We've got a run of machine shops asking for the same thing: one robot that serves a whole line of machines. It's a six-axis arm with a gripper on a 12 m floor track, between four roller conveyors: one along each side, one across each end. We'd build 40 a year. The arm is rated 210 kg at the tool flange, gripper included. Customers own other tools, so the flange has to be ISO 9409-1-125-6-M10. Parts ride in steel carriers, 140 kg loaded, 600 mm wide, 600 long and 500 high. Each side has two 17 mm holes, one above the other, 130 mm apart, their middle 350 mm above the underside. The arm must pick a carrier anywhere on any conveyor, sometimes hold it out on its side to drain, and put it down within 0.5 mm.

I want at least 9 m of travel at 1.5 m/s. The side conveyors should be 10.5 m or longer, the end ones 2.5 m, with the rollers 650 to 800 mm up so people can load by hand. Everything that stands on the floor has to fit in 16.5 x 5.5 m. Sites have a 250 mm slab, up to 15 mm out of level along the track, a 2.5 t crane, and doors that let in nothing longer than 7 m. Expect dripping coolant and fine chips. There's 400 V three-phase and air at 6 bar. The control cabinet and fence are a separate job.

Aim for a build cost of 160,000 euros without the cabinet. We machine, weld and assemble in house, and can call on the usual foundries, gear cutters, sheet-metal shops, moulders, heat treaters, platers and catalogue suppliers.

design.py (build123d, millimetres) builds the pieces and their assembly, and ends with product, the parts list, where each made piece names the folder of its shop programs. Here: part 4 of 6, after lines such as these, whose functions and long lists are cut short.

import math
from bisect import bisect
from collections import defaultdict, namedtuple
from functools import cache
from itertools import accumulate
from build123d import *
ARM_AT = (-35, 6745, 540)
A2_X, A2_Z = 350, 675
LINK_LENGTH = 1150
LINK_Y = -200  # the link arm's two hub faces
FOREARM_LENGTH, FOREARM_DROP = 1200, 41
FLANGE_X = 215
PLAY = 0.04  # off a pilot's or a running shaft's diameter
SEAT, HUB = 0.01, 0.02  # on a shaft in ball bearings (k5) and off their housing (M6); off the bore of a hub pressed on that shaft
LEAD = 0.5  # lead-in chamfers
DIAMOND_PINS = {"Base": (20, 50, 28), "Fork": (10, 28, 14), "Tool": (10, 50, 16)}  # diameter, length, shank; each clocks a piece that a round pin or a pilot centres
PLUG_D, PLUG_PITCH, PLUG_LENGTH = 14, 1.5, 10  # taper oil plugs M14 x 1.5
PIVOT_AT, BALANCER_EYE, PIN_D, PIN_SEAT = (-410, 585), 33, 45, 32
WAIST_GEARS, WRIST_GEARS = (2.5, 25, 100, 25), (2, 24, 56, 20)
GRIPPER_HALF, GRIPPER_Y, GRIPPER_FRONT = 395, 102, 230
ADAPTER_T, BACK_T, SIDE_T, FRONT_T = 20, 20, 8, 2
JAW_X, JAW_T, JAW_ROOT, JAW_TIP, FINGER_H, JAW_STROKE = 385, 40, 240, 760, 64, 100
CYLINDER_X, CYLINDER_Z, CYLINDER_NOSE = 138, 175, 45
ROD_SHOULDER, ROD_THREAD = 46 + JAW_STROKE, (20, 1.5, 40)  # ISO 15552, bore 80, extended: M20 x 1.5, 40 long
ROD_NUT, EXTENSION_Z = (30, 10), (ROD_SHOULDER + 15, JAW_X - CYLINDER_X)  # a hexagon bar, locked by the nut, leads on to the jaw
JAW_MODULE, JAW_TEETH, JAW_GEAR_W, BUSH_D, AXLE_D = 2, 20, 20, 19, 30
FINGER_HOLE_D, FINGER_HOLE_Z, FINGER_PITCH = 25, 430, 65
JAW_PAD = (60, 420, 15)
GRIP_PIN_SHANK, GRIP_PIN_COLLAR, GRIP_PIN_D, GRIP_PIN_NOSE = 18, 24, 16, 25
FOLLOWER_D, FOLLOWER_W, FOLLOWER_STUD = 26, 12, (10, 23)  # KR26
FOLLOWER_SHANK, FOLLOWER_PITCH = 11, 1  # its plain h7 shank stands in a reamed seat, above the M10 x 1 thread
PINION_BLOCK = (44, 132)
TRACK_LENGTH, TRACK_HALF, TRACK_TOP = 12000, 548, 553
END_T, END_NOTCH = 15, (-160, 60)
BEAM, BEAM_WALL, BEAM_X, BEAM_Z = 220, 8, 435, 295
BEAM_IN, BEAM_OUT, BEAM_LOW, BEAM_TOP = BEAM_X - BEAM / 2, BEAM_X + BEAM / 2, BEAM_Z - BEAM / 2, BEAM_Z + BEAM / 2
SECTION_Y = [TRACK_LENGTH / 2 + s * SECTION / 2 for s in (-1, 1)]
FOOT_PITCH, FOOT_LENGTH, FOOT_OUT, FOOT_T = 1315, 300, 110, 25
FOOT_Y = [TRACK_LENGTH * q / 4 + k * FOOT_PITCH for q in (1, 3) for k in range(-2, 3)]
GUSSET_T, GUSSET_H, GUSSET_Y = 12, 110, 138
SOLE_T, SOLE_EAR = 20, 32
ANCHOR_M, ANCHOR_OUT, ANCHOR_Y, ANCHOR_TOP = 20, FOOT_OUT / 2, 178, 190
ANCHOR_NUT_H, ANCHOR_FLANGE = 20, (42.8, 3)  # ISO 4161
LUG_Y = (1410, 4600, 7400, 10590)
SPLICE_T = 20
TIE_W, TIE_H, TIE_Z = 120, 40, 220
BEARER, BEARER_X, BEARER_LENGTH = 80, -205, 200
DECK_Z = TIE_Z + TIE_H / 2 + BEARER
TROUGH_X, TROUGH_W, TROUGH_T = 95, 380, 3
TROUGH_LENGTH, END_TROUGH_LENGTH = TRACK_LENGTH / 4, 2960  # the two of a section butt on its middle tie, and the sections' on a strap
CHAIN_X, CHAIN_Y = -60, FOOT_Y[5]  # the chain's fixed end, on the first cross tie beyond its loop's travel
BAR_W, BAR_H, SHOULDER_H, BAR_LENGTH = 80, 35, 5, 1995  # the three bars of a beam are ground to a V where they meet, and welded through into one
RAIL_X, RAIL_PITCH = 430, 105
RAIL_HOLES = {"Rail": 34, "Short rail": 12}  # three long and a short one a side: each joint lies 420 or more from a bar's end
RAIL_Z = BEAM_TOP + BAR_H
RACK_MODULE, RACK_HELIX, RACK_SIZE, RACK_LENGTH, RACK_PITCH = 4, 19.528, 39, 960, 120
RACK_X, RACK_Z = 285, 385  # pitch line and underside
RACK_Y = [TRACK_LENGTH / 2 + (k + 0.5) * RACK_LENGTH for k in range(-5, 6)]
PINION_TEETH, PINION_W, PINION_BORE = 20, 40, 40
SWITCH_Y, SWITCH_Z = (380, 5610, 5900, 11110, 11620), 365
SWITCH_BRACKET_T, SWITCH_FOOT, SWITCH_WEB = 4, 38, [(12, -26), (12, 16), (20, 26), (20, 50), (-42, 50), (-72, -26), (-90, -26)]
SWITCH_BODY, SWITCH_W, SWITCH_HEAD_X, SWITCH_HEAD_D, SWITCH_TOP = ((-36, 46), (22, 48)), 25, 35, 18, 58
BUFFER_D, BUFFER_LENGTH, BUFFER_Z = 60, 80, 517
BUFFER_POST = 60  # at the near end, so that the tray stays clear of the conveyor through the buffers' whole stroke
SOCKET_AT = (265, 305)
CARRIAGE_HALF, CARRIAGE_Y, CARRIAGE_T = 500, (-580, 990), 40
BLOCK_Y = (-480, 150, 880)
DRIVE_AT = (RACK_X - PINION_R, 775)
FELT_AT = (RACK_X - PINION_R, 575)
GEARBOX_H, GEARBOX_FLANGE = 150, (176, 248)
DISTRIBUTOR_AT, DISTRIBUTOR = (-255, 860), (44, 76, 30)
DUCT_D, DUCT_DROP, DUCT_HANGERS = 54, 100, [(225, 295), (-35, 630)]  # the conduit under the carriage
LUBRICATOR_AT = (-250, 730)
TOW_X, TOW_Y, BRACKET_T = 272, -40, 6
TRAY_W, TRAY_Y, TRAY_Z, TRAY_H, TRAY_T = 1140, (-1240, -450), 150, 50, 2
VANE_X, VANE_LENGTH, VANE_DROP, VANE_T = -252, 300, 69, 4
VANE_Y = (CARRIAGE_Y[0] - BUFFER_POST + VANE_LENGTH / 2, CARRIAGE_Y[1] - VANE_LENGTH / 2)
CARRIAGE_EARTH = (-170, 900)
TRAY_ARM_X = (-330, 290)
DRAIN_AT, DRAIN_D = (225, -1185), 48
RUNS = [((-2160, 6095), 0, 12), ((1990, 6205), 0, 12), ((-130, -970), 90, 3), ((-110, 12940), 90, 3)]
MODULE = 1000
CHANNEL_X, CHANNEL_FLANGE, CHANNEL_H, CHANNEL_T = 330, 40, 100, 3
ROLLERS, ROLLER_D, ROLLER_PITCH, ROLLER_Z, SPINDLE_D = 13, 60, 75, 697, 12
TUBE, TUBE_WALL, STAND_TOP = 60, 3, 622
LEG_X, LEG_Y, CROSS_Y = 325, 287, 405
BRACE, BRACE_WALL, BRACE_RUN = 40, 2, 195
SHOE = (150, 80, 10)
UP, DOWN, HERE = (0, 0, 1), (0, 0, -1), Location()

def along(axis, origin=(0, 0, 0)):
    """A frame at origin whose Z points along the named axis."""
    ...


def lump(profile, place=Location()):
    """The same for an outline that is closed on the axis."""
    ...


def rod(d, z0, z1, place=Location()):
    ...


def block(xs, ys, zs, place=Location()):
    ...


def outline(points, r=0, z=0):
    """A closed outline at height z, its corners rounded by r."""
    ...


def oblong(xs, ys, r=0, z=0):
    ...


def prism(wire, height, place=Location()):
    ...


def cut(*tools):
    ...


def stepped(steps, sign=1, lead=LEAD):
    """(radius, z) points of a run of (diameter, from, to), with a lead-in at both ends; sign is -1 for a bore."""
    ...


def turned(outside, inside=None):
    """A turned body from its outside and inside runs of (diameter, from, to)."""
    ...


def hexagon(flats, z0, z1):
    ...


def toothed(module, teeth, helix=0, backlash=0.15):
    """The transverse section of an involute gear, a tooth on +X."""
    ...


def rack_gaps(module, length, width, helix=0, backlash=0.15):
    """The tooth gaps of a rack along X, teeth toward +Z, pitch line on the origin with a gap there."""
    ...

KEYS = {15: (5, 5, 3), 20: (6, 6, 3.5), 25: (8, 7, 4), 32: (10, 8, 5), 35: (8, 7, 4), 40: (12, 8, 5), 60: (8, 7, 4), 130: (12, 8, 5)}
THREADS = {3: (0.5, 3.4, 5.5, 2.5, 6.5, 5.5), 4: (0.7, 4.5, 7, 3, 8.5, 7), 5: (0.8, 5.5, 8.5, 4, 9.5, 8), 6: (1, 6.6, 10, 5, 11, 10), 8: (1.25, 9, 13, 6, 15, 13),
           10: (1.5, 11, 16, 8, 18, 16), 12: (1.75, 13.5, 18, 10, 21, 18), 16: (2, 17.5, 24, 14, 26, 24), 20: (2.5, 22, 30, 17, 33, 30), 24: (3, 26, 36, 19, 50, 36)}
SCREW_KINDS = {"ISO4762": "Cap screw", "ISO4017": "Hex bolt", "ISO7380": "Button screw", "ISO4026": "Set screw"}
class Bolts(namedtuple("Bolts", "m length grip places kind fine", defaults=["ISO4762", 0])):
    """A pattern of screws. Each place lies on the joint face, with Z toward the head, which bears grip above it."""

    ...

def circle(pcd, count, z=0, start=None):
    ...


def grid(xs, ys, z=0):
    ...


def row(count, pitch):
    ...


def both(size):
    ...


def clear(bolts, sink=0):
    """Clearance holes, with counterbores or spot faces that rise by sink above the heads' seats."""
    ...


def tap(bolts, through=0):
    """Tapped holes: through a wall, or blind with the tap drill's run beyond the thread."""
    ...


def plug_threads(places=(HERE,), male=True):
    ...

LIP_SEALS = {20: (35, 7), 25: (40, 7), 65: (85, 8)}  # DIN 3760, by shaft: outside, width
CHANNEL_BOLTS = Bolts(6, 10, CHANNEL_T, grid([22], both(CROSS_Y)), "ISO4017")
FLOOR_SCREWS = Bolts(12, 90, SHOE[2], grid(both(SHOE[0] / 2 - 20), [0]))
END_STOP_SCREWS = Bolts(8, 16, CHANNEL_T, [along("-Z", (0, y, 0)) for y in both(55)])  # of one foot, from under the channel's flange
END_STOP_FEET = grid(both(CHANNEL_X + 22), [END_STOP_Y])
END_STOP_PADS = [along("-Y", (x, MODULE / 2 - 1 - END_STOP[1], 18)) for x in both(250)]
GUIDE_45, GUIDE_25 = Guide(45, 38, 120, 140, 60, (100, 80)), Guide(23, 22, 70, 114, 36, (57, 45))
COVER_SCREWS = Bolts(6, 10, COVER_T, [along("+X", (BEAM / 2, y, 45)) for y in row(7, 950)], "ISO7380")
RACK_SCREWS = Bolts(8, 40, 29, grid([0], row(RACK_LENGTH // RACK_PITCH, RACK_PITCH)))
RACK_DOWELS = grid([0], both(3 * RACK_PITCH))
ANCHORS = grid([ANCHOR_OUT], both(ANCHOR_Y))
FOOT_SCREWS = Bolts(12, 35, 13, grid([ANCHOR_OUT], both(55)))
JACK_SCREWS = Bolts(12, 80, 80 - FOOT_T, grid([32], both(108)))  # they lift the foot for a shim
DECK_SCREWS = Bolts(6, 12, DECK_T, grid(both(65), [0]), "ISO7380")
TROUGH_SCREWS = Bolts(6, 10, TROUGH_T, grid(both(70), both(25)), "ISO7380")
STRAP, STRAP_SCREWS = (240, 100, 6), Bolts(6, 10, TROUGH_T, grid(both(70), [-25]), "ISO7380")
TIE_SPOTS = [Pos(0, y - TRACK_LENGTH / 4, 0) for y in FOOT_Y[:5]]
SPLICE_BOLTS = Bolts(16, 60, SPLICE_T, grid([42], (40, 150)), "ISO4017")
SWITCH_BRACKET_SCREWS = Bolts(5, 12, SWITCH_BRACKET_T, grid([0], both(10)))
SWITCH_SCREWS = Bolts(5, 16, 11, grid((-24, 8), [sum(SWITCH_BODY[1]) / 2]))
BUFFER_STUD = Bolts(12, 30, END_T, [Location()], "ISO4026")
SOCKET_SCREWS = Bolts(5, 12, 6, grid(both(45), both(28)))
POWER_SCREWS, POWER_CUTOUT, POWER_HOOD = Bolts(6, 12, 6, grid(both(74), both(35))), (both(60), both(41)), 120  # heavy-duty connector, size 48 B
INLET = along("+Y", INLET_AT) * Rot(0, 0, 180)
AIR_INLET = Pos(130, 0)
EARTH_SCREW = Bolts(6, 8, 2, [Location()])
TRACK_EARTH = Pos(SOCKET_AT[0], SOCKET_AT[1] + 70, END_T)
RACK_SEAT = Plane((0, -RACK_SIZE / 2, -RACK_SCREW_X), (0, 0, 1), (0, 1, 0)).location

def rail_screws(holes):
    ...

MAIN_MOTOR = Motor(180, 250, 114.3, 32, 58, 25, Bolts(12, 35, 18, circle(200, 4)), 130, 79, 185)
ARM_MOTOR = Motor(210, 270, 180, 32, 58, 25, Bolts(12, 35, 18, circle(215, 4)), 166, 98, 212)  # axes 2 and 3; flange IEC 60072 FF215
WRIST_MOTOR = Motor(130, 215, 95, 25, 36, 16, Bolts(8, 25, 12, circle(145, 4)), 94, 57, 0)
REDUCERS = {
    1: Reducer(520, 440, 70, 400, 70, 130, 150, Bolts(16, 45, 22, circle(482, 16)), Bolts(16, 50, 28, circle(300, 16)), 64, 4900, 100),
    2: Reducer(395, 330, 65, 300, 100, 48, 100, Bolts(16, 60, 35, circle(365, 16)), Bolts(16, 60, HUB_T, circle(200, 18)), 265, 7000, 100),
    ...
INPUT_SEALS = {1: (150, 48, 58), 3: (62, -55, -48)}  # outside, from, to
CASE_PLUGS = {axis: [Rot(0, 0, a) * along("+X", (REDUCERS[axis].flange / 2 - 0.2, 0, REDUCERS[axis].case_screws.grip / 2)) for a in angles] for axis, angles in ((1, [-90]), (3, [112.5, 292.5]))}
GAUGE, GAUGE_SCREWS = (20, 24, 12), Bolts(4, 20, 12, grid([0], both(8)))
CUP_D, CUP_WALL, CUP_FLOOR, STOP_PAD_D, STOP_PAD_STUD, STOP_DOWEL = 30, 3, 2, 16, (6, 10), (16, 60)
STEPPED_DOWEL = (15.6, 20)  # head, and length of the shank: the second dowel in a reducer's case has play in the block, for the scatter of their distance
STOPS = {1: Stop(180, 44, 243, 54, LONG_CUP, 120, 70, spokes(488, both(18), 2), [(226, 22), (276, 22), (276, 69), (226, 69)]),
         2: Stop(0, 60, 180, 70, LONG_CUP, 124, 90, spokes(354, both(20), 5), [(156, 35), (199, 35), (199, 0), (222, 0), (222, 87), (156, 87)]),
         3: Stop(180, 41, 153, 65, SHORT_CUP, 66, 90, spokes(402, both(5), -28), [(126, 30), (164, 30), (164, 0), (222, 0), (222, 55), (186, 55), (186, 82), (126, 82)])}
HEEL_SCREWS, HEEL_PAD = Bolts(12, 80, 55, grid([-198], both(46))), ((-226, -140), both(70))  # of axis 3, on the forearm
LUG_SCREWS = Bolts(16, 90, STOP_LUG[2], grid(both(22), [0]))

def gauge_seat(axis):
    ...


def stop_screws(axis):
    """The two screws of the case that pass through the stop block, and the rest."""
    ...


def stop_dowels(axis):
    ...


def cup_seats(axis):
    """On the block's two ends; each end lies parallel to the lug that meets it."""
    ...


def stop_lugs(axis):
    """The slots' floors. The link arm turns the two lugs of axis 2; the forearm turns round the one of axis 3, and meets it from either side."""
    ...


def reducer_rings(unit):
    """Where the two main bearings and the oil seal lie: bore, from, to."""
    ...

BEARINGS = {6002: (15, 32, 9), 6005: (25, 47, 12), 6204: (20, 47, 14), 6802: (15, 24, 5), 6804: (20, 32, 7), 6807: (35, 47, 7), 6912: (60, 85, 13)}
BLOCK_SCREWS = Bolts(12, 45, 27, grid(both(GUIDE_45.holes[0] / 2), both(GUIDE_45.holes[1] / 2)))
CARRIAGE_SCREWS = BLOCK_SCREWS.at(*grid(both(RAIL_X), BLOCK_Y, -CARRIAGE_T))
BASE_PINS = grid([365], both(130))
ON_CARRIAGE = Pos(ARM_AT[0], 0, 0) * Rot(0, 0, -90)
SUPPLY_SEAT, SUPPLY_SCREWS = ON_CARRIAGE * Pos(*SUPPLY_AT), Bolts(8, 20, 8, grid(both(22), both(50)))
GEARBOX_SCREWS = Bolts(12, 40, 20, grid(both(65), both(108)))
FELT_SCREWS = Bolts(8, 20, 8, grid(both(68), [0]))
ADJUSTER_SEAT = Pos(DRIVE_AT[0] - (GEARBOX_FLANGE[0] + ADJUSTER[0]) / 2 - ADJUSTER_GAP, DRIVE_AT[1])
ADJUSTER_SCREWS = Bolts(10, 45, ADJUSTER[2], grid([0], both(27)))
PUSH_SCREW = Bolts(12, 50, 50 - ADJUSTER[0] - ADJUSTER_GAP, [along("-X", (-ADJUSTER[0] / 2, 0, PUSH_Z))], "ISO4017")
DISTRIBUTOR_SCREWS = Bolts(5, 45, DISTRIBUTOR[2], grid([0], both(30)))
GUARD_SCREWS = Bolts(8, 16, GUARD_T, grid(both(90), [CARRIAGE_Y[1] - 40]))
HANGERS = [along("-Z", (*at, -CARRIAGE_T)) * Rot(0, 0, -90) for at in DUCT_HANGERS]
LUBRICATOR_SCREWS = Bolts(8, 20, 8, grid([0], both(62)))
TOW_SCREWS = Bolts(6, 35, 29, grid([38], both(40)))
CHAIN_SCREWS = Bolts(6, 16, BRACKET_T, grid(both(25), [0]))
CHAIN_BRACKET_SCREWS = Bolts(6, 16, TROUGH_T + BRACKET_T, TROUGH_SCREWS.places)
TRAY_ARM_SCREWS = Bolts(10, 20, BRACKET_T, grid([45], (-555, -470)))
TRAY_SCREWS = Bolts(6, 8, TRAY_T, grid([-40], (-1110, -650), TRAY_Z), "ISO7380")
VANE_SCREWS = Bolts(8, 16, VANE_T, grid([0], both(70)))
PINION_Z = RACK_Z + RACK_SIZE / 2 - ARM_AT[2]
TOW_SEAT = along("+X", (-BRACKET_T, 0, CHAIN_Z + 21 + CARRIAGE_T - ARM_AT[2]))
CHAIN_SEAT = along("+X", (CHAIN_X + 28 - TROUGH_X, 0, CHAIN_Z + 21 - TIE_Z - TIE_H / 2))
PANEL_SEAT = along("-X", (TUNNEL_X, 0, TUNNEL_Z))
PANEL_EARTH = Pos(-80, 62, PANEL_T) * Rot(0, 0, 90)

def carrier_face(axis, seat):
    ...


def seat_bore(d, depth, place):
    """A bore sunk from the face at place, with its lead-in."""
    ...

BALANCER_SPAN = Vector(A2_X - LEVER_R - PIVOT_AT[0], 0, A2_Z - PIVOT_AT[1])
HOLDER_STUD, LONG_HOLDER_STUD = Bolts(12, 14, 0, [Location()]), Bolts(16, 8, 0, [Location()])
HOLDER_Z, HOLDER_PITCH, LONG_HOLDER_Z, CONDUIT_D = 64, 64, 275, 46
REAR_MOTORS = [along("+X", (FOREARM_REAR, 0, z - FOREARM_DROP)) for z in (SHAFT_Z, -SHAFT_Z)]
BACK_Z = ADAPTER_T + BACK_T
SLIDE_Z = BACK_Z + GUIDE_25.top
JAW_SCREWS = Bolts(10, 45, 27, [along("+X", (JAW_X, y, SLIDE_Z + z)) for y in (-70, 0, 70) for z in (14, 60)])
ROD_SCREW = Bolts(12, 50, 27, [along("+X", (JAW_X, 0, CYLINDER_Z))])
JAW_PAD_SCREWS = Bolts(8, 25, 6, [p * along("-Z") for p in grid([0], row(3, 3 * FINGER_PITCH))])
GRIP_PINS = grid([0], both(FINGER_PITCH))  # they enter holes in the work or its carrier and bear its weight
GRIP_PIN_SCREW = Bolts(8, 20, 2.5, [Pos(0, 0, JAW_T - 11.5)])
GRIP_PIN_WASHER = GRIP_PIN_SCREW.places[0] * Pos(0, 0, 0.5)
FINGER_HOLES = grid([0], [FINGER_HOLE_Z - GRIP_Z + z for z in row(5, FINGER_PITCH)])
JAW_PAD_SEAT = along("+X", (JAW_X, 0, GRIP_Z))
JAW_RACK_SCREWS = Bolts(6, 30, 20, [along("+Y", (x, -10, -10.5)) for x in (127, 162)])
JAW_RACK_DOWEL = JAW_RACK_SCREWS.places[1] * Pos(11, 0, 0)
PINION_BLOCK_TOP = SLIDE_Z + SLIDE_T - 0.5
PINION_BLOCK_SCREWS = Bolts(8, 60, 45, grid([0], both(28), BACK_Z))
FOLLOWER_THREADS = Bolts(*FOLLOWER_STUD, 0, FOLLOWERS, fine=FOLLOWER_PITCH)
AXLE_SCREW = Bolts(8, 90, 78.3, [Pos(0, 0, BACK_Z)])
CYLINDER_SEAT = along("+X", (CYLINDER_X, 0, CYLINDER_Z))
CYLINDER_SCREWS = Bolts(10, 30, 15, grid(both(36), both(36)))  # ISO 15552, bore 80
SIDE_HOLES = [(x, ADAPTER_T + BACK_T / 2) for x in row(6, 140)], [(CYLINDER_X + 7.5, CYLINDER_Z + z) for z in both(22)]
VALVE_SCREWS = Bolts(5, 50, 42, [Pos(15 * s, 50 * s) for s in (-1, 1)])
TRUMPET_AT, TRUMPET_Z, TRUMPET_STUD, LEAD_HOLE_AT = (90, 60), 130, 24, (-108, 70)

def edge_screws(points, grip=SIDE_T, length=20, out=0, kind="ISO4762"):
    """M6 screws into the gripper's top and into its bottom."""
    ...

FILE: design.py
def make_jaw():
    half = [(GRIPPER_Y - 3, SLIDE_Z), (GRIPPER_Y - 3, JAW_ROOT), (FINGER_H / 2, JAW_ROOT + 20), (FINGER_H / 2, JAW_TIP)]
    with BuildPart() as jaw:
        add(prism(outline(half + [(-y, z) for y, z in half[::-1]], 12), JAW_T, along("+X", (JAW_X, 0, 0))))
        cut(*(rod(FINGER_HOLE_D, 0, JAW_T, JAW_PAD_SEAT * p) for p in FINGER_HOLES))
        for pin in GRIP_PINS:
            cut(rod(GRIP_PIN_SHANK, 0, JAW_T, JAW_PAD_SEAT * pin), rod(26, 0, JAW_T, JAW_PAD_SEAT * pin * GRIP_PIN_WASHER))
        tap(JAW_PAD_SCREWS.at(JAW_PAD_SEAT))
        for screws in (JAW_SCREWS, ROD_SCREW):
            clear(screws, sink=14)
    return jaw.part


def make_jaw_pad():
    width, length, t = JAW_PAD
    with BuildPart() as pad:
        add(block(both(width / 2), both(length / 2), (-t, 0)))
        cut(*(rod(FINGER_HOLE_D, -t, 0, p) for p in FINGER_HOLES + GRIP_PINS))
        clear(JAW_PAD_SCREWS, sink=t)
    return pad.part


def make_grip_pin():
    """A screw from outside draws its collar against the finger; the nose is tapered to find its hole."""
    shank, collar, nose = (GRIP_PIN_SHANK - PLAY) / 2, GRIP_PIN_COLLAR / 2, GRIP_PIN_D / 2
    tip, step, end = -JAW_PAD[2] - GRIP_PIN_NOSE, 2 - JAW_PAD[2], GRIP_PIN_SCREW.places[0].position.Z
    with BuildPart() as pin:
        add(lump([(nose - 3, tip), (nose, tip + 8), (nose, step), (collar, step), (collar, 0), (shank, 0), (shank, end - LEAD), (shank - LEAD, end)]))
        tap(GRIP_PIN_SCREW)
    return pin.part


def make_pinion_block():
    """It stands round the pinion's axle, and carries a roller behind each rack, right opposite the mesh."""
    with BuildPart() as carrier:
        add(block(both(PINION_BLOCK[0] / 2), both(PINION_BLOCK[1] / 2), (BACK_Z, PINION_BLOCK_TOP)))
        seat_bore(AXLE_D, PINION_BLOCK_TOP, Pos(0, 0, PINION_BLOCK_TOP))
        clear(PINION_BLOCK_SCREWS, sink=12)
        tap(FOLLOWER_THREADS)
    return carrier.part


def make_follower_stud():
    m, length = FOLLOWER_STUD
    with BuildPart() as pivot:
        add(turned([(m, -length, -FOLLOWER_SHANK - 1), (m - 1.3, -FOLLOWER_SHANK - 1, -FOLLOWER_SHANK), (m - SEAT, -FOLLOWER_SHANK, 0), (17, 0, 2), (13, 2, FOLLOWER_W + 2.2), (17, FOLLOWER_W + 2.2, FOLLOWER_W + 4)]))
        cut(hexagon(5, FOLLOWER_W, FOLLOWER_W + 4))
    return pivot.part


def make_follower_roller():
    with BuildPart() as roller:
        add(turned([(FOLLOWER_D, 2.1, FOLLOWER_W + 2.1)]))
        Hole((13 + PLAY) / 2)
    return roller.part


def make_jaw_rack():
    with BuildPart() as rack:
        add(block(both(180), both(JAW_GEAR_W / 2), (JAW_MODULE - JAW_GEAR_W, JAW_MODULE)))
        cut(*rack_gaps(JAW_MODULE, 360, JAW_GEAR_W))
        clear(JAW_RACK_SCREWS)
        cut(rod(6, 0, JAW_GEAR_W, JAW_RACK_DOWEL))
    return rack.part


def make_jaw_pinion():
    with BuildPart() as pinion:
        extrude(toothed(JAW_MODULE, JAW_TEETH), JAW_GEAR_W, dir=UP)
        cut(lump(stepped([(BUSH_D, 0, JAW_GEAR_W)], -1)))
    return pinion.part


def make_pinion_axle():
    with BuildPart() as axle:
        shoulder = GUIDE_25.top + 19.9
        add(turned([(AXLE_D - PLAY, 0, shoulder), (15 - PLAY, shoulder, AXLE_SCREW.grip - 2)]))
        Hole(THREADS[8][1] / 2)
    return axle.part


def make_cylinder_bracket():
    with BuildPart() as bracket:
        add(block(both(GRIPPER_Y), both(50), (0, CYLINDER_SCREWS.grip)))
        seat_bore(CYLINDER_NOSE, CYLINDER_SCREWS.grip, Pos(0, 0, CYLINDER_SCREWS.grip))
        clear(CYLINDER_SCREWS)
        for screws in edge_screws(SIDE_HOLES[1]):
            tap(screws.at(CYLINDER_SEAT.inverse()))
    return bracket.part


def make_air_cylinder():
    with BuildPart() as barrel:
        add([prism(oblong(both(47), both(47), 9), -128 - JAW_STROKE), turned([(CYLINDER_NOSE - 0.2, -1, 25)])])
        cut(lump([(40, -79 - JAW_STROKE), (40, -49), (12.53, -49), (12.53, 25)]))
        tap(CYLINDER_SCREWS, through=CYLINDER_SCREWS.depth)
    return barrel.part


def make_piston_rod():
    m, _, length = ROD_THREAD
    with BuildPart() as piston:
        add(turned([(79.9, -79, -49), (25, -49, ROD_SHOULDER), (m, ROD_SHOULDER, ROD_SHOULDER + length)]))
        cut(*(block((s * 11, s * 13), both(8), (ROD_SHOULDER - 10, ROD_SHOULDER)) for s in (-1, 1)))  # spanner flats
    return piston.part


def make_rod_nut():
    with BuildPart() as nut:
        add(hexagon(ROD_NUT[0], 0, ROD_NUT[1]))
        Hole(ROD_THREAD[0] / 2)
    return nut.part


def make_rod_extension():
    (m, pitch, length), (back, front) = ROD_THREAD, EXTENSION_Z
    with BuildPart() as extension:
        add(hexagon(ROD_NUT[0], back, front))
        tap(Bolts(m, length, back - ROD_SHOULDER, [along("-Z", (0, 0, back))], fine=pitch))
        tap(ROD_SCREW.at(CYLINDER_SEAT.inverse()))
    return extension.part


def make_valve():
    with BuildPart() as valve:
        add([prism(oblong(both(24), both(60), 4), VALVE_SCREWS.grip), block(both(14), both(82), (6, 36))])
        clear(VALVE_SCREWS)
    return valve.part


def make_hose_trumpet():
    axis = along("+X", (0, 0, TRUMPET_Z))
    with BuildPart() as trumpet:
        add([rod(12, -TRUMPET_STUD, 0), hexagon(30, 0, TRUMPET_Z - 40), rod(20, 0, 125, axis * Pos(0, 0, -5) * Rot(-90, 25, 0))])
        add(lump([(50, -60), (76, -30), (76, 25), (50, 45), (42, 60), (42, 150), (52, 175)], axis))
        add([lump([(28, 0), (28, 12), (20, 24)]), rod(32, 112, 128, axis * Pos(0, 0, -5) * Rot(-90, 25, 0))])  # its foot, and the knob of its latch
        add([rod(162, -18, 8, axis), block(both(100), both(12), (-18, 8), axis)])  # the split clamp ring, with a lug and a screw each side
        add([rod(13, 12, 20, p) for p in grid([-5], both(90), TRUMPET_Z)])
        add([rod(10, 25, 42, axis * p) for p in circle(128, 6)])  # the screws of the ball's shell
        cut(lump([(37, -60), (37, 150), (46, 175)], axis), *(block((s * 77, s * 100), both(0.5), (-18, 8), axis) for s in (-1, 1)))
    return trumpet.part


# ---------------------------------------------------------------- the copies, in the order in which they are fitted

PIECES, PLACES, BODIES, JOINS = {}, defaultdict(list), defaultdict(list, ground=[]), []

ORANGE, WHITE, GREEN, BLACK, GREY = "#e8821e paint", "#d5e0e3 paint", "#98c814 paint", "black paint", "#b9c2c4 paint"
S235, C45, ALLOY, CASE_STEEL, IRON = "mild steel S235", "steel C45", "alloy steel 42CrMo4", "case-hardening steel 16MnCr5", "ductile iron"
AL_CAST, AL_BAR, AL_SHEET = "aluminium A356", "aluminium 6061-T6", "aluminium 5052-H32"
S355, STAINLESS, SPRING_STEEL, ACETAL = "structural steel S355", "stainless steel 304", "spring steel", "acetal (POM)"


def made(material, finish, *names):
    PIECES.update({name: {"folder": name.lower().replace(" ", "_"), "material": material, "finish": finish} for name in names})


def bought(name, what, grams, finish="steel", material="steel", **more):
    PIECES[name] = {"bought": what, "grams": grams, "finish": finish, "material": material, **more}


def stud(m, z0, z1, male=True, fine=0):
    return [{"male": male, "d": m, "pitch": fine or THREADS[m][0], "from": [0, 0, z0], "to": [0, 0, z1]}]


def put(piece, places, on="ground"):
    """Sets copies of a piece on a body, and gives their names."""
    first = len(PLACES[piece])
    PLACES[piece] += [places] if isinstance(places, Location) else places
    names = [f"{piece}-{k + 1}" for k in range(first, len(PLACES[piece]))]
    BODIES[on] += names
    return names


def last(piece):
    return f"{piece}-{len(PLACES[piece])}"


def standard(piece, designation, places, on="ground"):
    PIECES[piece] = {"bought": designation}
    return put(piece, places, on)


def spot(frame, *point):
    return [round(v, 3) for v in (frame * Pos(*(point or (0, 0, 0)))).position]


def way(frame, *direction):
    return [round(v, 6) for v in (frame * Pos(*(direction or UP))).position - frame.position]


def step(names, side=UP, travel=100):
    return {"put": names, "from": way(side) if isinstance(side, Location) else list(side), "travel": travel}


def aside(name, steps, side=UP, travel=100):
    """Builds a group on the bench, then fits it."""
    return [{"group": name, "steps": steps}, step(["@" + name], side, travel)]


def screw(bolts, frames=HERE, on="ground", sunk=0):
    places = [p * Pos(0, 0, bolts.grip) for p in bolts.at(*([frames] if isinstance(frames, Location) else frames)).places]
    size = f"M{bolts.m}x{bolts.length}"
    return step(standard(f"{SCREW_KINDS[bolts.kind]} {size}", f"{bolts.kind} {size}", places, on), places[0], bolts.length + 2 + sunk)


def singly(lot, **more):
    return [{**lot, "put": [name], **more} for name in lot["put"]]


def join(how, these, those):
    """Joins each of these to its share of those."""
    JOINS.extend([name, those[k * len(those) // len(these)], how] for k, name in enumerate(these))
    return these


def fit_conveyors():
    made(S235, WHITE, "Conveyor shoe", "Conveyor leg", "Conveyor brace", "Conveyor long tube", "Conveyor channel")
    made(S235, GREEN, "Conveyor cross tube", "Conveyor stop")
    bought("Roller", "conveyor roller 60 x 660, coated steel tube on ball bearings, 12 spindle", 2300, GREEN)
    modules = [Pos(*middle) * Rot(0, 0, turn) * Pos(0, y, 0) for middle, turn, count in RUNS for y in row(count, MODULE)]
    sides = [m * Pos(x, 0, 0) for m in modules for x in both(LEG_X)]
    corners = [s * Rot(0, 0, turn) * Pos(0, LEG_Y, 0) for s in sides for turn in (0, 180)]
    shoes = put("Conveyor shoe", corners)
    legs = join("weld", put("Conveyor leg", [c * Pos(0, 0, SHOE[2]) for c in corners]), shoes)
    tubes = put("Conveyor long tube", [s * along("+Y", (0, 0, STAND_TOP - TUBE / 2)) for s in sides])
    braces = join("weld", put("Conveyor brace", [c * Pos(0, -(TUBE + BRACE_RUN) / 2, STAND_TOP - TUBE - BRACE_RUN / 2) * Rot(45, 0, 0) for c in corners]), legs)
    crosses = put("Conveyor cross tube", [m * Pos(0, y, STAND_TOP - TUBE / 2) for m in modules for y in both(CROSS_Y)])
    for these, those in ((legs, tubes), (braces, tubes), (crosses, tubes[::2]), (crosses, tubes[1::2])):
        join("weld", these, those)  # MAG fillets
    bought("Floor screw", f"concrete screw anchor {FLOOR_SCREWS.m}, hexagon flange head, set 80 into the slab", 32, "zinc steel")  # the mass above the floor
    steps = [step(shoes), step(legs), step(braces), step(tubes), step(crosses), step(put("Floor screw", [p * Pos(0, 0, SHOE[2]) for p in FLOOR_SCREWS.at(*corners).places]))]
    lengthwise = sum(count for _, turn, count in RUNS if not turn)
    for alike in (modules[:lengthwise], modules[lengthwise:]):
        left, right = ([m * Rot(0, 0, turn) * Pos(CHANNEL_X, 0, STAND_TOP) for m in alike] for turn in (180, 0))
        across = way(alike[0], 1, 0, 0)
        steps += [step(put("Conveyor channel", left)), screw(CHANNEL_BOLTS, left),
                  step(put("Roller", [m * along("+X", (0, y, ROLLER_Z)) for m in alike for y in row(ROLLERS, ROLLER_PITCH)]), across, 30),
                  step(put("Conveyor channel", right), across, 60), screw(CHANNEL_BOLTS, right)]
    for end in [Pos(*middle) * Rot(0, 0, turn + flip) * Pos(0, (count - 1) * MODULE / 2, STAND_TOP + CHANNEL_H) for middle, turn, count in RUNS for flip in (0, 180)]:
        pads = [end * p for p in END_STOP_PADS]
        steps += [step(put("Conveyor stop", end)), screw(END_STOP_SCREWS.at(*END_STOP_FEET), end), step(put("Stop pad", pads), pads[0], 30)]
    return steps


def fit_track():
    made(S235, WHITE, "Beam", "Cross tie", "Deck bearer", "Foot plate", "Sole plate", "Gusset", "Lifting lug", "Splice lug", "Near end plate", "Far end plate", "Side cover", "Deck", "Chain trough", "Rail bar", "Rack bar", "Switch pad",
         "Buffer post", "Inlet plate", "End trough", "Trough strap", "Chain bracket")
    made(S235, BLACK, "Switch bracket")
    made(C45, "blackened steel", "Rack")
    bought("Guide block", "flanged ball guide block, size 45, C 78 kN, with scrapers, double wipers and grease port", 2800, threads=BLOCK_SCREWS.at(Pos(0, 0, GUIDE_45.top)).threads())
    bought("Buffer", "polyurethane buffer 60 x 80 with M12 stud", 300, "black rubber", "polyurethane", threads=stud(12, 0, 1 - END_T))
    bought("Track switch", "inductive limit switch 24 V, 15 mm range", 220, "black plastic", "PBT")
    bought("Socket", "keyed heavy-duty connector for data and 24 V, 40 contacts of 10 A, bulkhead housing and hood", 450, GREY, "aluminium")
    bought("Power socket", "keyed modular connector size 48 B, 830 V: 12 contacts of 70 A, 9 of 40 A, 16 of 16 A and earth, bulkhead housing and hood", 1900, GREY, "aluminium")
    bought("Chain end", "energy chain, bend radius 150, end link with strain-relief comb", 400, "black plastic", "PA6", threads=CHAIN_SCREWS.threads())
    bought("Air coupling", "bulkhead quick coupling for air, M16, bore 9", 130, "brass", "brass", threads=stud(16, 0, -22))
    side = lambda s, x, y, z: Pos(s * x, y, z) * Rot(0, 0, 90 - 90 * s)
    upright = along("-Y")
    beams = put("Beam", [side(s, BEAM_X, y, BEAM_Z) for s in (1, -1) for y in SECTION_Y])
    right, left = beams[:2], beams[2:]
    feet = [side(s, BEAM_OUT, y, BEAM_LOW) for s in (1, -1) for y in FOOT_Y]
    bars = [side(s, RAIL_X, TRACK_LENGTH / 2 + y, BEAM_TOP) for s in (1, -1) for y in row(6, BAR_LENGTH)]
    switches = [along("+X", (10 - BEAM_IN, y, SWITCH_Z)) for y in SWITCH_Y]
    heads = [s * Pos(0, 0, SWITCH_BRACKET_T) for s in switches]
    splices = [side(s, BEAM_OUT, TRACK_LENGTH / 2, BEAM_LOW + 20) * upright for s in (1, -1)]
    ties = join("weld", join("weld", put("Cross tie", [Pos(0, y, TIE_Z) for y in FOOT_Y]), right), left)
    bearers = join("weld", put("Deck bearer", [Pos(BEARER_X, y, DECK_Z - BEARER / 2) for y in FOOT_Y]), ties)
    plates = join("weld", put("Foot plate", feet), beams)
    gussets = join("weld", join("weld", put("Gusset", [f * Pos(0, y, 0) * upright for f in feet for y in both(GUSSET_Y)]), plates), beams)
    lugs = join("weld", put("Lifting lug", [side(s, BEAM_OUT, y, BEAM_LOW + 68) * upright for s in (1, -1) for y in LUG_Y]), beams)
    flanges = join("weld", put("Splice lug", [splices[0], splices[0] * Pos(0, 0, -SPLICE_T), splices[1] * Pos(0, 0, -SPLICE_T), splices[1]]), beams)
    rail_bars = join("weld", put("Rail bar", bars), beams)
    for outer in (rail_bars[::3], rail_bars[2::3]):
        join("weld", outer, rail_bars[1::3])
    rack_bars, pads = put("Rack bar", [Pos(BEAM_IN, y, RACK_Z) for y in RACK_Y]), put("Switch pad", switches)
    for names, ys, pair in ((rack_bars, RACK_Y, right), (pads, SWITCH_Y, left)):
        JOINS.extend([name, pair[y > TRACK_LENGTH / 2], "weld"] for name, y in zip(names, ys))
    far = Pos(0, TRACK_LENGTH, 0) * upright
    ends = join("weld", join("weld", put("Near end plate", Pos(0, END_T, 0) * upright) + put("Far end plate", far), right), left)
    shelf = join("weld", put("Inlet plate", INLET), left[1:])
    steps = [step(beams[::2]), step(beams[1::2], UP, 300), step(ties, DOWN, 60), step(bearers, UP, 200), step(plates, DOWN, 50), step(gussets + lugs + flanges[::2], UP, 250), step(flanges[1::2], UP, 250),
             step(rail_bars[::2]), step(rail_bars[1::2] + rack_bars + pads), step(ends, UP, 400), step(shelf, DOWN), *(screw(SPLICE_BOLTS, s) for s in splices),
             *(step(standard("Nut M16", "ISO4032 M16", [s * p * along("-Z", (0, 0, -SPLICE_T)) for p in SPLICE_BOLTS.places]), way(s, *DOWN), 30) for s in splices)]
    bought("Anchor", f"chemical anchor M{ANCHOR_M}: class 8.8 stud of 360 with resin capsule, bonded 170 into the slab", 400, "zinc steel", threads=stud(ANCHOR_M, 0, ANCHOR_TOP))  # the mass above the floor
    bought("Anchor nut", f"hexagon nut with flange ISO 4161 M{ANCHOR_M}, class 8", 85, "zinc steel", threads=stud(ANCHOR_M, 0, ANCHOR_NUT_H, male=False))
    soles = [f * Pos(0, 0, -FOOT_T) for f in feet]
    anchors = lambda place: [s * p * place for s in soles for p in ANCHORS]
    anchor_nuts = lambda face: step(put("Anchor nut", anchors(face)), face, 40)
    steps += [step(put("Sole plate", soles), DOWN, 20), screw(FOOT_SCREWS, soles), step(standard("Nut M12", "ISO4032 M12", JACK_SCREWS.at(*feet).places), UP, 40), screw(JACK_SCREWS, feet),
              anchor_nuts(along("-Z", (0, 0, -SOLE_T))), step(put("Anchor", anchors(Pos(0, 0, FOOT_T - BEAM_LOW))), UP, 270), anchor_nuts(HERE)]

    butt, decks = Pos(TROUGH_X, TRACK_LENGTH / 2, TIE_Z + TIE_H / 2), [Pos(0, TRACK_LENGTH * q / 4, DECK_Z) for q in (1, 3)]
    troughs, on_ties = [butt * turn * Pos(0, -TROUGH_LENGTH) for turn in (HERE, HALF_TURN)], {y: Pos(TROUGH_X, y, butt.position.Z) for y in FOOT_Y}
    fixed = on_ties.pop(CHAIN_Y)
    inlet = far * along("-Z", (*SOCKET_AT, 0))
    racks = [Plane((RACK_X, y, RACK_Z + RACK_SIZE / 2), (0, -1, 0), (-1, 0, 0)).location for y in RACK_Y]
    steps += [step(put("Socket", inlet), inlet, 40), screw(SOCKET_SCREWS, inlet), *fit_earth(EARTHS[0], "ground"),
              step(put("Power socket", INLET), INLET, 30), screw(POWER_SCREWS, INLET), step(put("Air coupling", INLET * AIR_INLET), INLET, 30),
              step(put("Chain trough", troughs), UP, 350), step(put("End trough", [p * HALF_TURN for p in troughs]), UP, 350), screw(TROUGH_SCREWS, on_ties.values()),
              step(put("Trough strap", butt), DOWN, 40), screw(STRAP_SCREWS, [butt, butt * HALF_TURN]),
              *aside("fixed end", [step(put("Chain bracket", fixed)), step(put("Chain end", fixed * CHAIN_SEAT), (-1, 0, 0)), screw(CHAIN_SCREWS, fixed * CHAIN_SEAT)], UP, 300), screw(CHAIN_BRACKET_SCREWS, fixed),
              step(put("Rack", racks)), screw(RACK_SCREWS.at(RACK_SEAT), racks), fit_dowels(8, 60, [r * RACK_SEAT * p * Pos(0, 0, RACK_SIZE - 60) for r in racks for p in RACK_DOWELS], rack_bars, "ground"),
              *aside("tow arm", [step(put("Tow arm", TOW, "carriage")), step(put("Chain end", TOW * TOW_SEAT, "carriage"), (-1, 0, 0)), screw(CHAIN_SCREWS, TOW * TOW_SEAT, "carriage")], UP, 300),
              step(put("Deck", decks), UP, 300), screw(DECK_SCREWS.at(Pos(BEARER_X, 0, 0)).at(*TIE_SPOTS), decks),
              step(put("Switch bracket", switches)), screw(SWITCH_BRACKET_SCREWS, switches), step(put("Track switch", heads)), screw(SWITCH_SCREWS, heads, sunk=SWITCH_W)]
    posts = [along("+Y", (x, END_T, BUFFER_Z)) for x in both(RAIL_X)]
    long, short = (holes * RAIL_PITCH for holes in RAIL_HOLES.values())

    def lay(rail, strip, *starts):
        length = RAIL_HOLES[rail] * RAIL_PITCH
        bought(rail, f"profile rail, size 45 x {length}, ends matched", round(10.4 * length))
        bought(strip, f"self-adhesive stainless cover strip for a size 45 rail, {length} long", round(0.07 * length), "steel", "stainless steel")
        places = grid(both(RAIL_X), [END_T + y + length / 2 for y in starts], RAIL_Z)
        names = put(rail, places)
        return [step(names), screw(rail_screws(RAIL_HOLES[rail]), places), step(join("glue", put(strip, places), names))]

    steps += [*lay("Rail", "Cover strip", short + long),
              *(step(put("Guide block", [Pos(x, ARM_AT[1] + y, RAIL_Z) for x in both(RAIL_X)], "carriage"), (0, 1, 0), 1800 - y) for y in BLOCK_Y),
              *lay("Rail", "Cover strip", short, short + 2 * long), *lay("Short rail", "Short cover strip", 0),
              screw(BUFFER_STUD, posts), step(put("Buffer post", posts), posts[0], 30),
              *(step(put("Buffer", [along(axis, (x, y, BUFFER_Z)) for x in both(RAIL_X)]), along(axis), 30) for axis, y in (("+Y", END_T + BUFFER_POST), ("-Y", TRACK_LENGTH - END_T)))]
    return steps


def fit_side_covers():
    steps = []
    for s in (1, -1):
        covers = [Pos(s * BEAM_X, y, BEAM_Z) * Rot(0, 0, 90 - 90 * s) for y in SECTION_Y]
        steps += [step(put("Side cover", covers), UP, 250), screw(COVER_SCREWS, covers)]
    return steps


CARRIAGE = Pos(0, *ARM_AT[1:])
ARM = CARRIAGE * ON_CARRIAGE
LINK = ARM * Plane((A2_X, LINK_Y, A2_Z), UP, (-1, 0, 0)).location
FOREARM = ARM * Pos(A2_X, 0, A2_Z + LINK_LENGTH)
WRIST = FOREARM * Pos(FOREARM_LENGTH, 0, -FOREARM_DROP)
TOOL = WRIST * along("+X", (FLANGE_X, 0, 0))
TRUMPET = TOOL * Plane((TRUMPET_AT[0], GRIPPER_Y + SIDE_T, TRUMPET_AT[1]), UP, (0, 1, 0)).location
DRIVE, SUPPLY = CARRIAGE * Pos(*DRIVE_AT), CARRIAGE * SUPPLY_SEAT
TOW = CARRIAGE * Pos(TOW_X, TOW_Y, -CARRIAGE_T)
HALF_TURN, HALF_TOOTH = Rot(0, 0, 180), Rot(0, 0, 180 / WRIST_GEARS[1])
DRIVE_LINES = [FOREARM * place * Pos(0, 0, WRIST_MOTOR.reach + 1) * HALF_TOOTH for place in REAR_MOTORS]
BALANCER = ARM * Plane((PIVOT_AT[0], LINK_Y + BALANCER_EYE / 2, PIVOT_AT[1]), Vector(0, 1, 0).cross(BALANCER_SPAN), BALANCER_SPAN).location
ROD_EYE = BALANCER * along("-Z", (0, 0, BALANCER_SPAN.length))
EARTHS = [along("-Y", (0, TRACK_LENGTH, 0)) * TRACK_EARTH * HALF_TURN, CARRIAGE * Pos(*CARRIAGE_EARTH) * Rot(0, 0, -90), ARM * PANEL_SEAT * PANEL_EARTH]
# Wear rings: two on the harness and two on the dress pack, at the elbow. They and the hose's cuff come on the conduits and are drawn with them
PROTECTOR_D, PROTECTOR_W = 80, 36
PROTECTORS = [FOREARM * Plane(at, z_dir=heading).location for at, heading in (((70, -460, -45), (6, 0, 10)), ((325, -140, 146), (0, 1, 0)), ((125, -530, -45), (9, 0, 10)), ((450, -140, 144), (1, 10, 0)))]
MOTORS = {}


def fit_earth(place, on):
    bought("Earth lug", "tinned copper cable lug 16 mm2, M6, with toothed washer", 8, "steel", "copper")
    return [step(put("Earth lug", place, on), place, 20), screw(EARTH_SCREW, place, on)]


def fit_key(shaft, key, on):
    d, length, z = key
    w, h, _ = KEYS[d]
    name = f"Key {w}x{h}x{length}"
    bought(name, f"parallel key DIN 6885 A {w} x {h} x {length}", round(w * h * length / 140))
    return step(put(name, shaft * Pos(d / 2, 0, z), on), way(shaft, 1, 0, 0), 6)


def fit_dowels(d, length, places, into, on):
    names = standard(f"Dowel {d}x{length}", f"ISO2338 {d}x{length}", places, on)
    return step(join("press", names, into), places[0], length)


def fit_diamond_pins(kind, places, into, on):
    d, length, _ = DIAMOND_PINS[kind]
    bought(f"{kind} diamond pin", f"hardened diamond locating pin {d} x {length}, shank m6, head e8", round(d * d * length / 210))
    return pressed(f"{kind} diamond pin", places, on, into, places[0], length)


def fit_bearing(number, place, side, inner_on, shaft, outer_on, housing, travel=40, outer_fit="press"):
    rings = []
    for which, on, mate, fit in (("inner", inner_on, shaft, "press"), ("outer", outer_on, housing, outer_fit)):
        name, (d, outside, width) = f"Bearing {number} {which}", BEARINGS[number]
        rings += join(fit, standard(name, f"BEARING {number}", place, on), [mate])
        if d > 20:
            bought(name, f"ball bearing {number} C3, {d} x {outside} x {width}", round((outside ** 2 - d ** 2) * width / 480))
    return step(rings, side, travel)


def fit_seal(d, place, side, on, housing):
    name = "Lip seal {}x{}x{}".format(d, *LIP_SEALS[d])
    bought(name, "radial shaft seal DIN 3760 A {} x {} x {}, FKM".format(d, *LIP_SEALS[d]), d // 2, "black rubber", "rubber FKM")
    return pressed(name, place, on, housing, side)


def fit_plugs(name, frame, places, on):
    bought(name, f"taper plug DIN {906 if name == 'Flush plug' else 909} M{PLUG_D} x {PLUG_PITCH}, magnetic", 12, "zinc steel", threads=plug_threads())
    return [step(put(name, frame * p, on), frame * p, PLUG_LENGTH + 4) for p in places]


def fit_motor(kind, place, fixed, moving, turn=HERE, more=lambda rotor: [], sideways=None):
    """A servo motor with its key and whatever else rides on its shaft, then its screws; one that comes in sideways is held by posts."""
    motor, rating, grams = {"Wrist": (WRIST_MOTOR, "2.5 kW, 8 Nm at stall, 7000", 10500), "Main": (MAIN_MOTOR, "5.5 kW, 27 Nm at stall, 5300", 24000), "Arm": (ARM_MOTOR, "6.5 kW, 32 Nm at stall, 5300", 33000)}[kind]
    what = f"AC servo motor 400 V {rating} rpm at most, 24 V brake, resolver, shaft seal"
    parts = [(f"{kind} motor housing", 0.2, GREY if kind == "Arm" else BLACK, [place], fixed), (f"{kind} motor stator", 0.4, "copper", [place], fixed), (f"{kind} motor rotor", 0.22, "steel", [place * turn], moving),
             (f"{kind} motor brake", 0.12, "blackened steel", [place], fixed), (f"{kind} motor resolver", 0.02, "brass", [place], fixed),
             (f"{kind} motor bearing", 0.02, "steel", [place * Pos(0, 0, z) for z in (-24, -0.76 * motor.length - 16)], fixed)]
    names = []
    for name, share, finish, places, on in parts:
        bought(name, what, round(share * grams), finish)
        names += put(name, places, on)
    MOTORS[moving] = names[1:3]
    key = fit_key(place * turn, (motor.shaft, motor.key, motor.reach - 2 - motor.key / 2), moving)
    bench, fitting = aside(moving, [step(names), key, *more(names[2:3])], way(place, *DOWN), 260)
    if sideways:
        return [bench, {"put": fitting["put"], "path": [way(place, 0, 0, -motor.reach - 20), sideways]}]
    return [bench, fitting, screw(motor.screws, place * along("-Z"), fixed, motor.length * (kind == "Arm"))]

def fit_stop(axis, seat, on):
    """The screws of a reducer's case, and the stop block under two of them."""
    cup, (d, length), name = STOPS[axis].cup, STOP_DOWEL, f"A{axis} stop block"
    made(C45, ORANGE, name, "Stop lug")
    made(S355, "zinc steel", cup.name)
    bought(cup.pad, f"polyurethane buffer {STOP_PAD_D} x {cup.pad_length}, 95 Shore A, with M6 stud", 4 + cup.pad_length // 4, "black rubber", "polyurethane", threads=stud(STOP_PAD_STUD[0], 0, -STOP_PAD_STUD[1]))
    bought("Stop dowel", f"hardened dowel pin ISO 8734 A, {d} m6 x {length}", 94)
    bought("Stepped dowel", f"hardened locating pin with a small head, shank {d} m6, head {STEPPED_DOWEL[0]}, {length} long", 91)
    bench = [step(put(name, seat, on))]
    for end in (seat * p for p in cup_seats(axis)):
        bench += [step(put(cup.name, end, on), end, 20), step(put(cup.pad, end * Pos(0, 0, CUP_FLOOR), on), end, 80)]
    long, short = stop_screws(axis)
    first, second = stop_dowels(axis)
    mate, other = ("Forearm-1", "Stop dowel") if axis == 3 else (f"A{axis} reducer case-1", "Stepped dowel")
    dowels = [pressed("Stop dowel", seat * first, on, mate, seat, 120), pressed(other, seat * second, on, mate, seat, 120)]
    return [screw(short, seat, on), *aside(f"a{axis} stop", bench, seat), *dowels, *(screw(screws, seat, on) for screws in [long] + [HEEL_SCREWS] * (axis == 3))]


def fit_reducer(axis, seat, case_on, carrier_on, turn=HERE, more=lambda: [], travel=160):
    """A reducer with whatever rides on its input, then the screws of its case, its stop, its gauge and its plugs."""
    unit = REDUCERS[axis]
    what = f"cycloidal reducer {unit.ratio}:1, {unit.rated} Nm, with main bearings and oil seals" + ", machined for end stops" * (axis in STOPS)
    first, second, seal = (seat * Pos(0, 0, z) for _, z, _ in reducer_rings(unit))
    parts = [("reducer case", 0.33, ORANGE, [seat], case_on), ("reducer carrier", 0.603, ORANGE, [seat], carrier_on), ("reducer input", 0.02, "steel", [seat * turn], f"a{axis} input"),
             ("main bearing", 0.022, "steel", [first, second], case_on), ("oil seal", 0.003, "black rubber", [seal], case_on)]
    if axis in INPUT_SEALS:
        parts.append(("input seal", 0.0005, "black rubber", [seat * Pos(0, 0, INPUT_SEALS[axis][1])], carrier_on if axis == 1 else case_on))
    names = []
    for name, share, finish, places, on in parts:
        bought(f"A{axis} {name}", what, round(1000 * share * unit.kg), finish)
        names += put(f"A{axis} {name}", places, on)
    plugs, gauge = CASE_PLUGS.get(axis, []), seat * gauge_seat(axis)
    PIECES[f"A{axis} reducer carrier"]["threads"] = unit.carrier_screws.at(Pos(0, 0, unit.face)).threads() + LUG_SCREWS.at(*stop_lugs(axis)).threads()
    PIECES[f"A{axis} reducer case"]["threads"] = GAUGE_SCREWS.at(gauge_seat(axis)).threads() + plug_threads(plugs, male=False)
    bought("Mastering gauge", "mastering cartridge with gauge pin and cap", 40)
    steps = aside(f"a{axis} reducer", [step(names), *more()], seat, travel)
    if axis in STOPS:
        steps += fit_stop(axis, seat, case_on)
    else:
        steps.append(screw(unit.case_screws, seat, case_on))
    steps += [step(put("Mastering gauge", gauge, case_on), way(gauge, 1, 0, 0), 30), screw(GAUGE_SCREWS, gauge, case_on), *fit_plugs("Flush plug", seat, plugs, case_on)]
    for pocket in stop_lugs(axis):
        steps += [step(put("Stop lug", seat * pocket, carrier_on), seat * pocket, 20), *singly(screw(LUG_SCREWS, seat * pocket, carrier_on))]
    return steps


def fit_carrier_screws(axis, seat, on):
    return screw(REDUCERS[axis].carrier_screws, carrier_face(axis, seat), on)


def pressed(piece, place, on, mate, side, travel=50):
    return step(join("press", put(piece, place, on), [mate]), side, travel)


def bonded(piece, place, on, mate, side, travel=50):
    """A keyed hub, slid on with retaining compound."""
    return step(join("glue", put(piece, place, on), [mate]), side, travel)


def fit_holders(piece, places, on):
    """Conduit clamps, each turned to its conduit and locked by a nut."""
    return [step(standard("Nut M12", "ISO4032 M12", places, on), places[0], 20), step(put(piece, places, on), places[0], 40)]


def fit_carriage():
    made(S235, WHITE, "Carriage", "Switch vane", "Tow arm", "Tray arm", "Tray", "Drain", "Mesh adjuster", "Rear guard")
    made(CASE_STEEL, "steel", "Track pinion")
    gearbox, felt = "planetary gearbox 8:1, 450 Nm", "felt lubricating pinion, module 4, on its axle"
    bought("Gearbox case", gearbox, 17000, GREY, threads=MAIN_MOTOR.screws.at(Pos(0, 0, GEARBOX_H)).threads())
    bought("Gearbox output", gearbox, 5500)
    bought("Gearbox input", gearbox, 800)
    bought("Felt pinion", felt, 60, "#d9c9a0 plastic", "felt")
    bought("Felt pinion axle", felt, 1900)
    bought("Lubricator", "automatic lubricator 24 V, 0.5 l", 2400, WHITE, "aluminium")
    bought("Supply box", f"dress-pack terminal box NW{CONDUIT_D}, with an air coupling and a keyed hybrid M12 socket for fieldbus and 24 V", 900, WHITE, "aluminium")
    bought("Grease distributor", "progressive grease distributor, seven outlets", 700, "zinc steel")
    bought("Duct hanger", f"conduit clamp {DUCT_D} on an M12 post of class 8.8", 330, WHITE, threads=stud(HOLDER_STUD.m, 18, -HOLDER_STUD.length))
    bought("Oil plug", "sealing plug M16 with bonded washer", 55, GREY, threads=stud(16, 0, -12))
    on, oiler = "carriage", CARRIAGE * Pos(*FELT_AT)
    out_of_mesh = [[-10, 0, 0], [0, 0, 200]]
    gears = [step(put("Gearbox case", DRIVE, on) + put("Gearbox output", DRIVE, "track pinion") + put("Gearbox input", DRIVE, "track motor")),
             fit_key(DRIVE, (PINION_BORE, 32, PINION_Z), "track pinion"), pressed("Track pinion", DRIVE * Pos(0, 0, PINION_Z), "track pinion", "Gearbox output-1", DOWN)]
    vanes = [CARRIAGE * p for p in grid([VANE_X], VANE_Y, -CARRIAGE_T)]
    plate = [step(put("Carriage", CARRIAGE, on)), step(put("Switch vane", vanes, on), DOWN, 20), screw(VANE_SCREWS.at(along("-Z")), vanes, on), *fit_earth(EARTHS[1], on),
             *fit_holders("Duct hanger", [CARRIAGE * p for p in HANGERS], on), step(put("Rear guard", CARRIAGE, on)), screw(GUARD_SCREWS, CARRIAGE, on)]
    adjuster, distributor = CARRIAGE * ADJUSTER_SEAT, CARRIAGE * Pos(*DISTRIBUTOR_AT)
    push = adjuster * PUSH_SCREW.places[0]
    return [*aside("carriage plate", plate), screw(CARRIAGE_SCREWS, CARRIAGE, on), screw(TOW_SCREWS, TOW, on),
            {"group": "track gearbox", "steps": gears}, {"put": ["@track gearbox"], "path": out_of_mesh}, step(put("Mesh adjuster", adjuster, on)), screw(ADJUSTER_SCREWS, adjuster, on),
            step(standard("Nut M12", "ISO4032 M12", push, on), push, 20), screw(PUSH_SCREW, adjuster, on), screw(GEARBOX_SCREWS, DRIVE, on),
            step(put("Grease distributor", distributor, on)), screw(DISTRIBUTOR_SCREWS, distributor, on), step(put("Supply box", SUPPLY, on)), screw(SUPPLY_SCREWS, SUPPLY, on),
            *fit_motor("Main", DRIVE * along("-Z", (0, 0, GEARBOX_H)) * HALF_TURN, on, "track motor", HALF_TURN),
            {"put": put("Felt pinion axle", oiler, on) + put("Felt pinion", oiler * Pos(0, 0, PINION_Z), "felt pinion"), "path": out_of_mesh}, screw(FELT_SCREWS, oiler, on),
            step(put("Lubricator", CARRIAGE * Pos(*LUBRICATOR_AT), on)), screw(LUBRICATOR_SCREWS, CARRIAGE * Pos(*LUBRICATOR_AT), on),
            fit_dowels(20, 50, [ARM * BASE_PINS[0] * Pos(0, 0, -DIAMOND_PINS["Base"][2])], ["Carriage-1"], on),
            fit_diamond_pins("Base", [ARM * BASE_PINS[1] * Pos(0, 0, -DIAMOND_PINS["Base"][2]) * Rot(0, 0, 90)], "Carriage-1", on)]


def fit_tray():
    on, arms, drain = "carriage", [CARRIAGE * Pos(x, 0, 0) for x in TRAY_ARM_X], CARRIAGE * along("-Z", (*DRAIN_AT, TRAY_Z))
    tray = put("Tray", CARRIAGE * Pos(0, 0, TRAY_Z), on)
    bench = [step(tray), step(join("weld", put("Drain", drain, on), tray), DOWN), step(put("Oil plug", drain * Pos(0, 0, 50), on), DOWN, 20)]
    return [step(put("Tray arm", arms, on)), *singly(screw(TRAY_ARM_SCREWS, arms, on)), *aside("tray", bench), screw(TRAY_SCREWS, arms, on)]
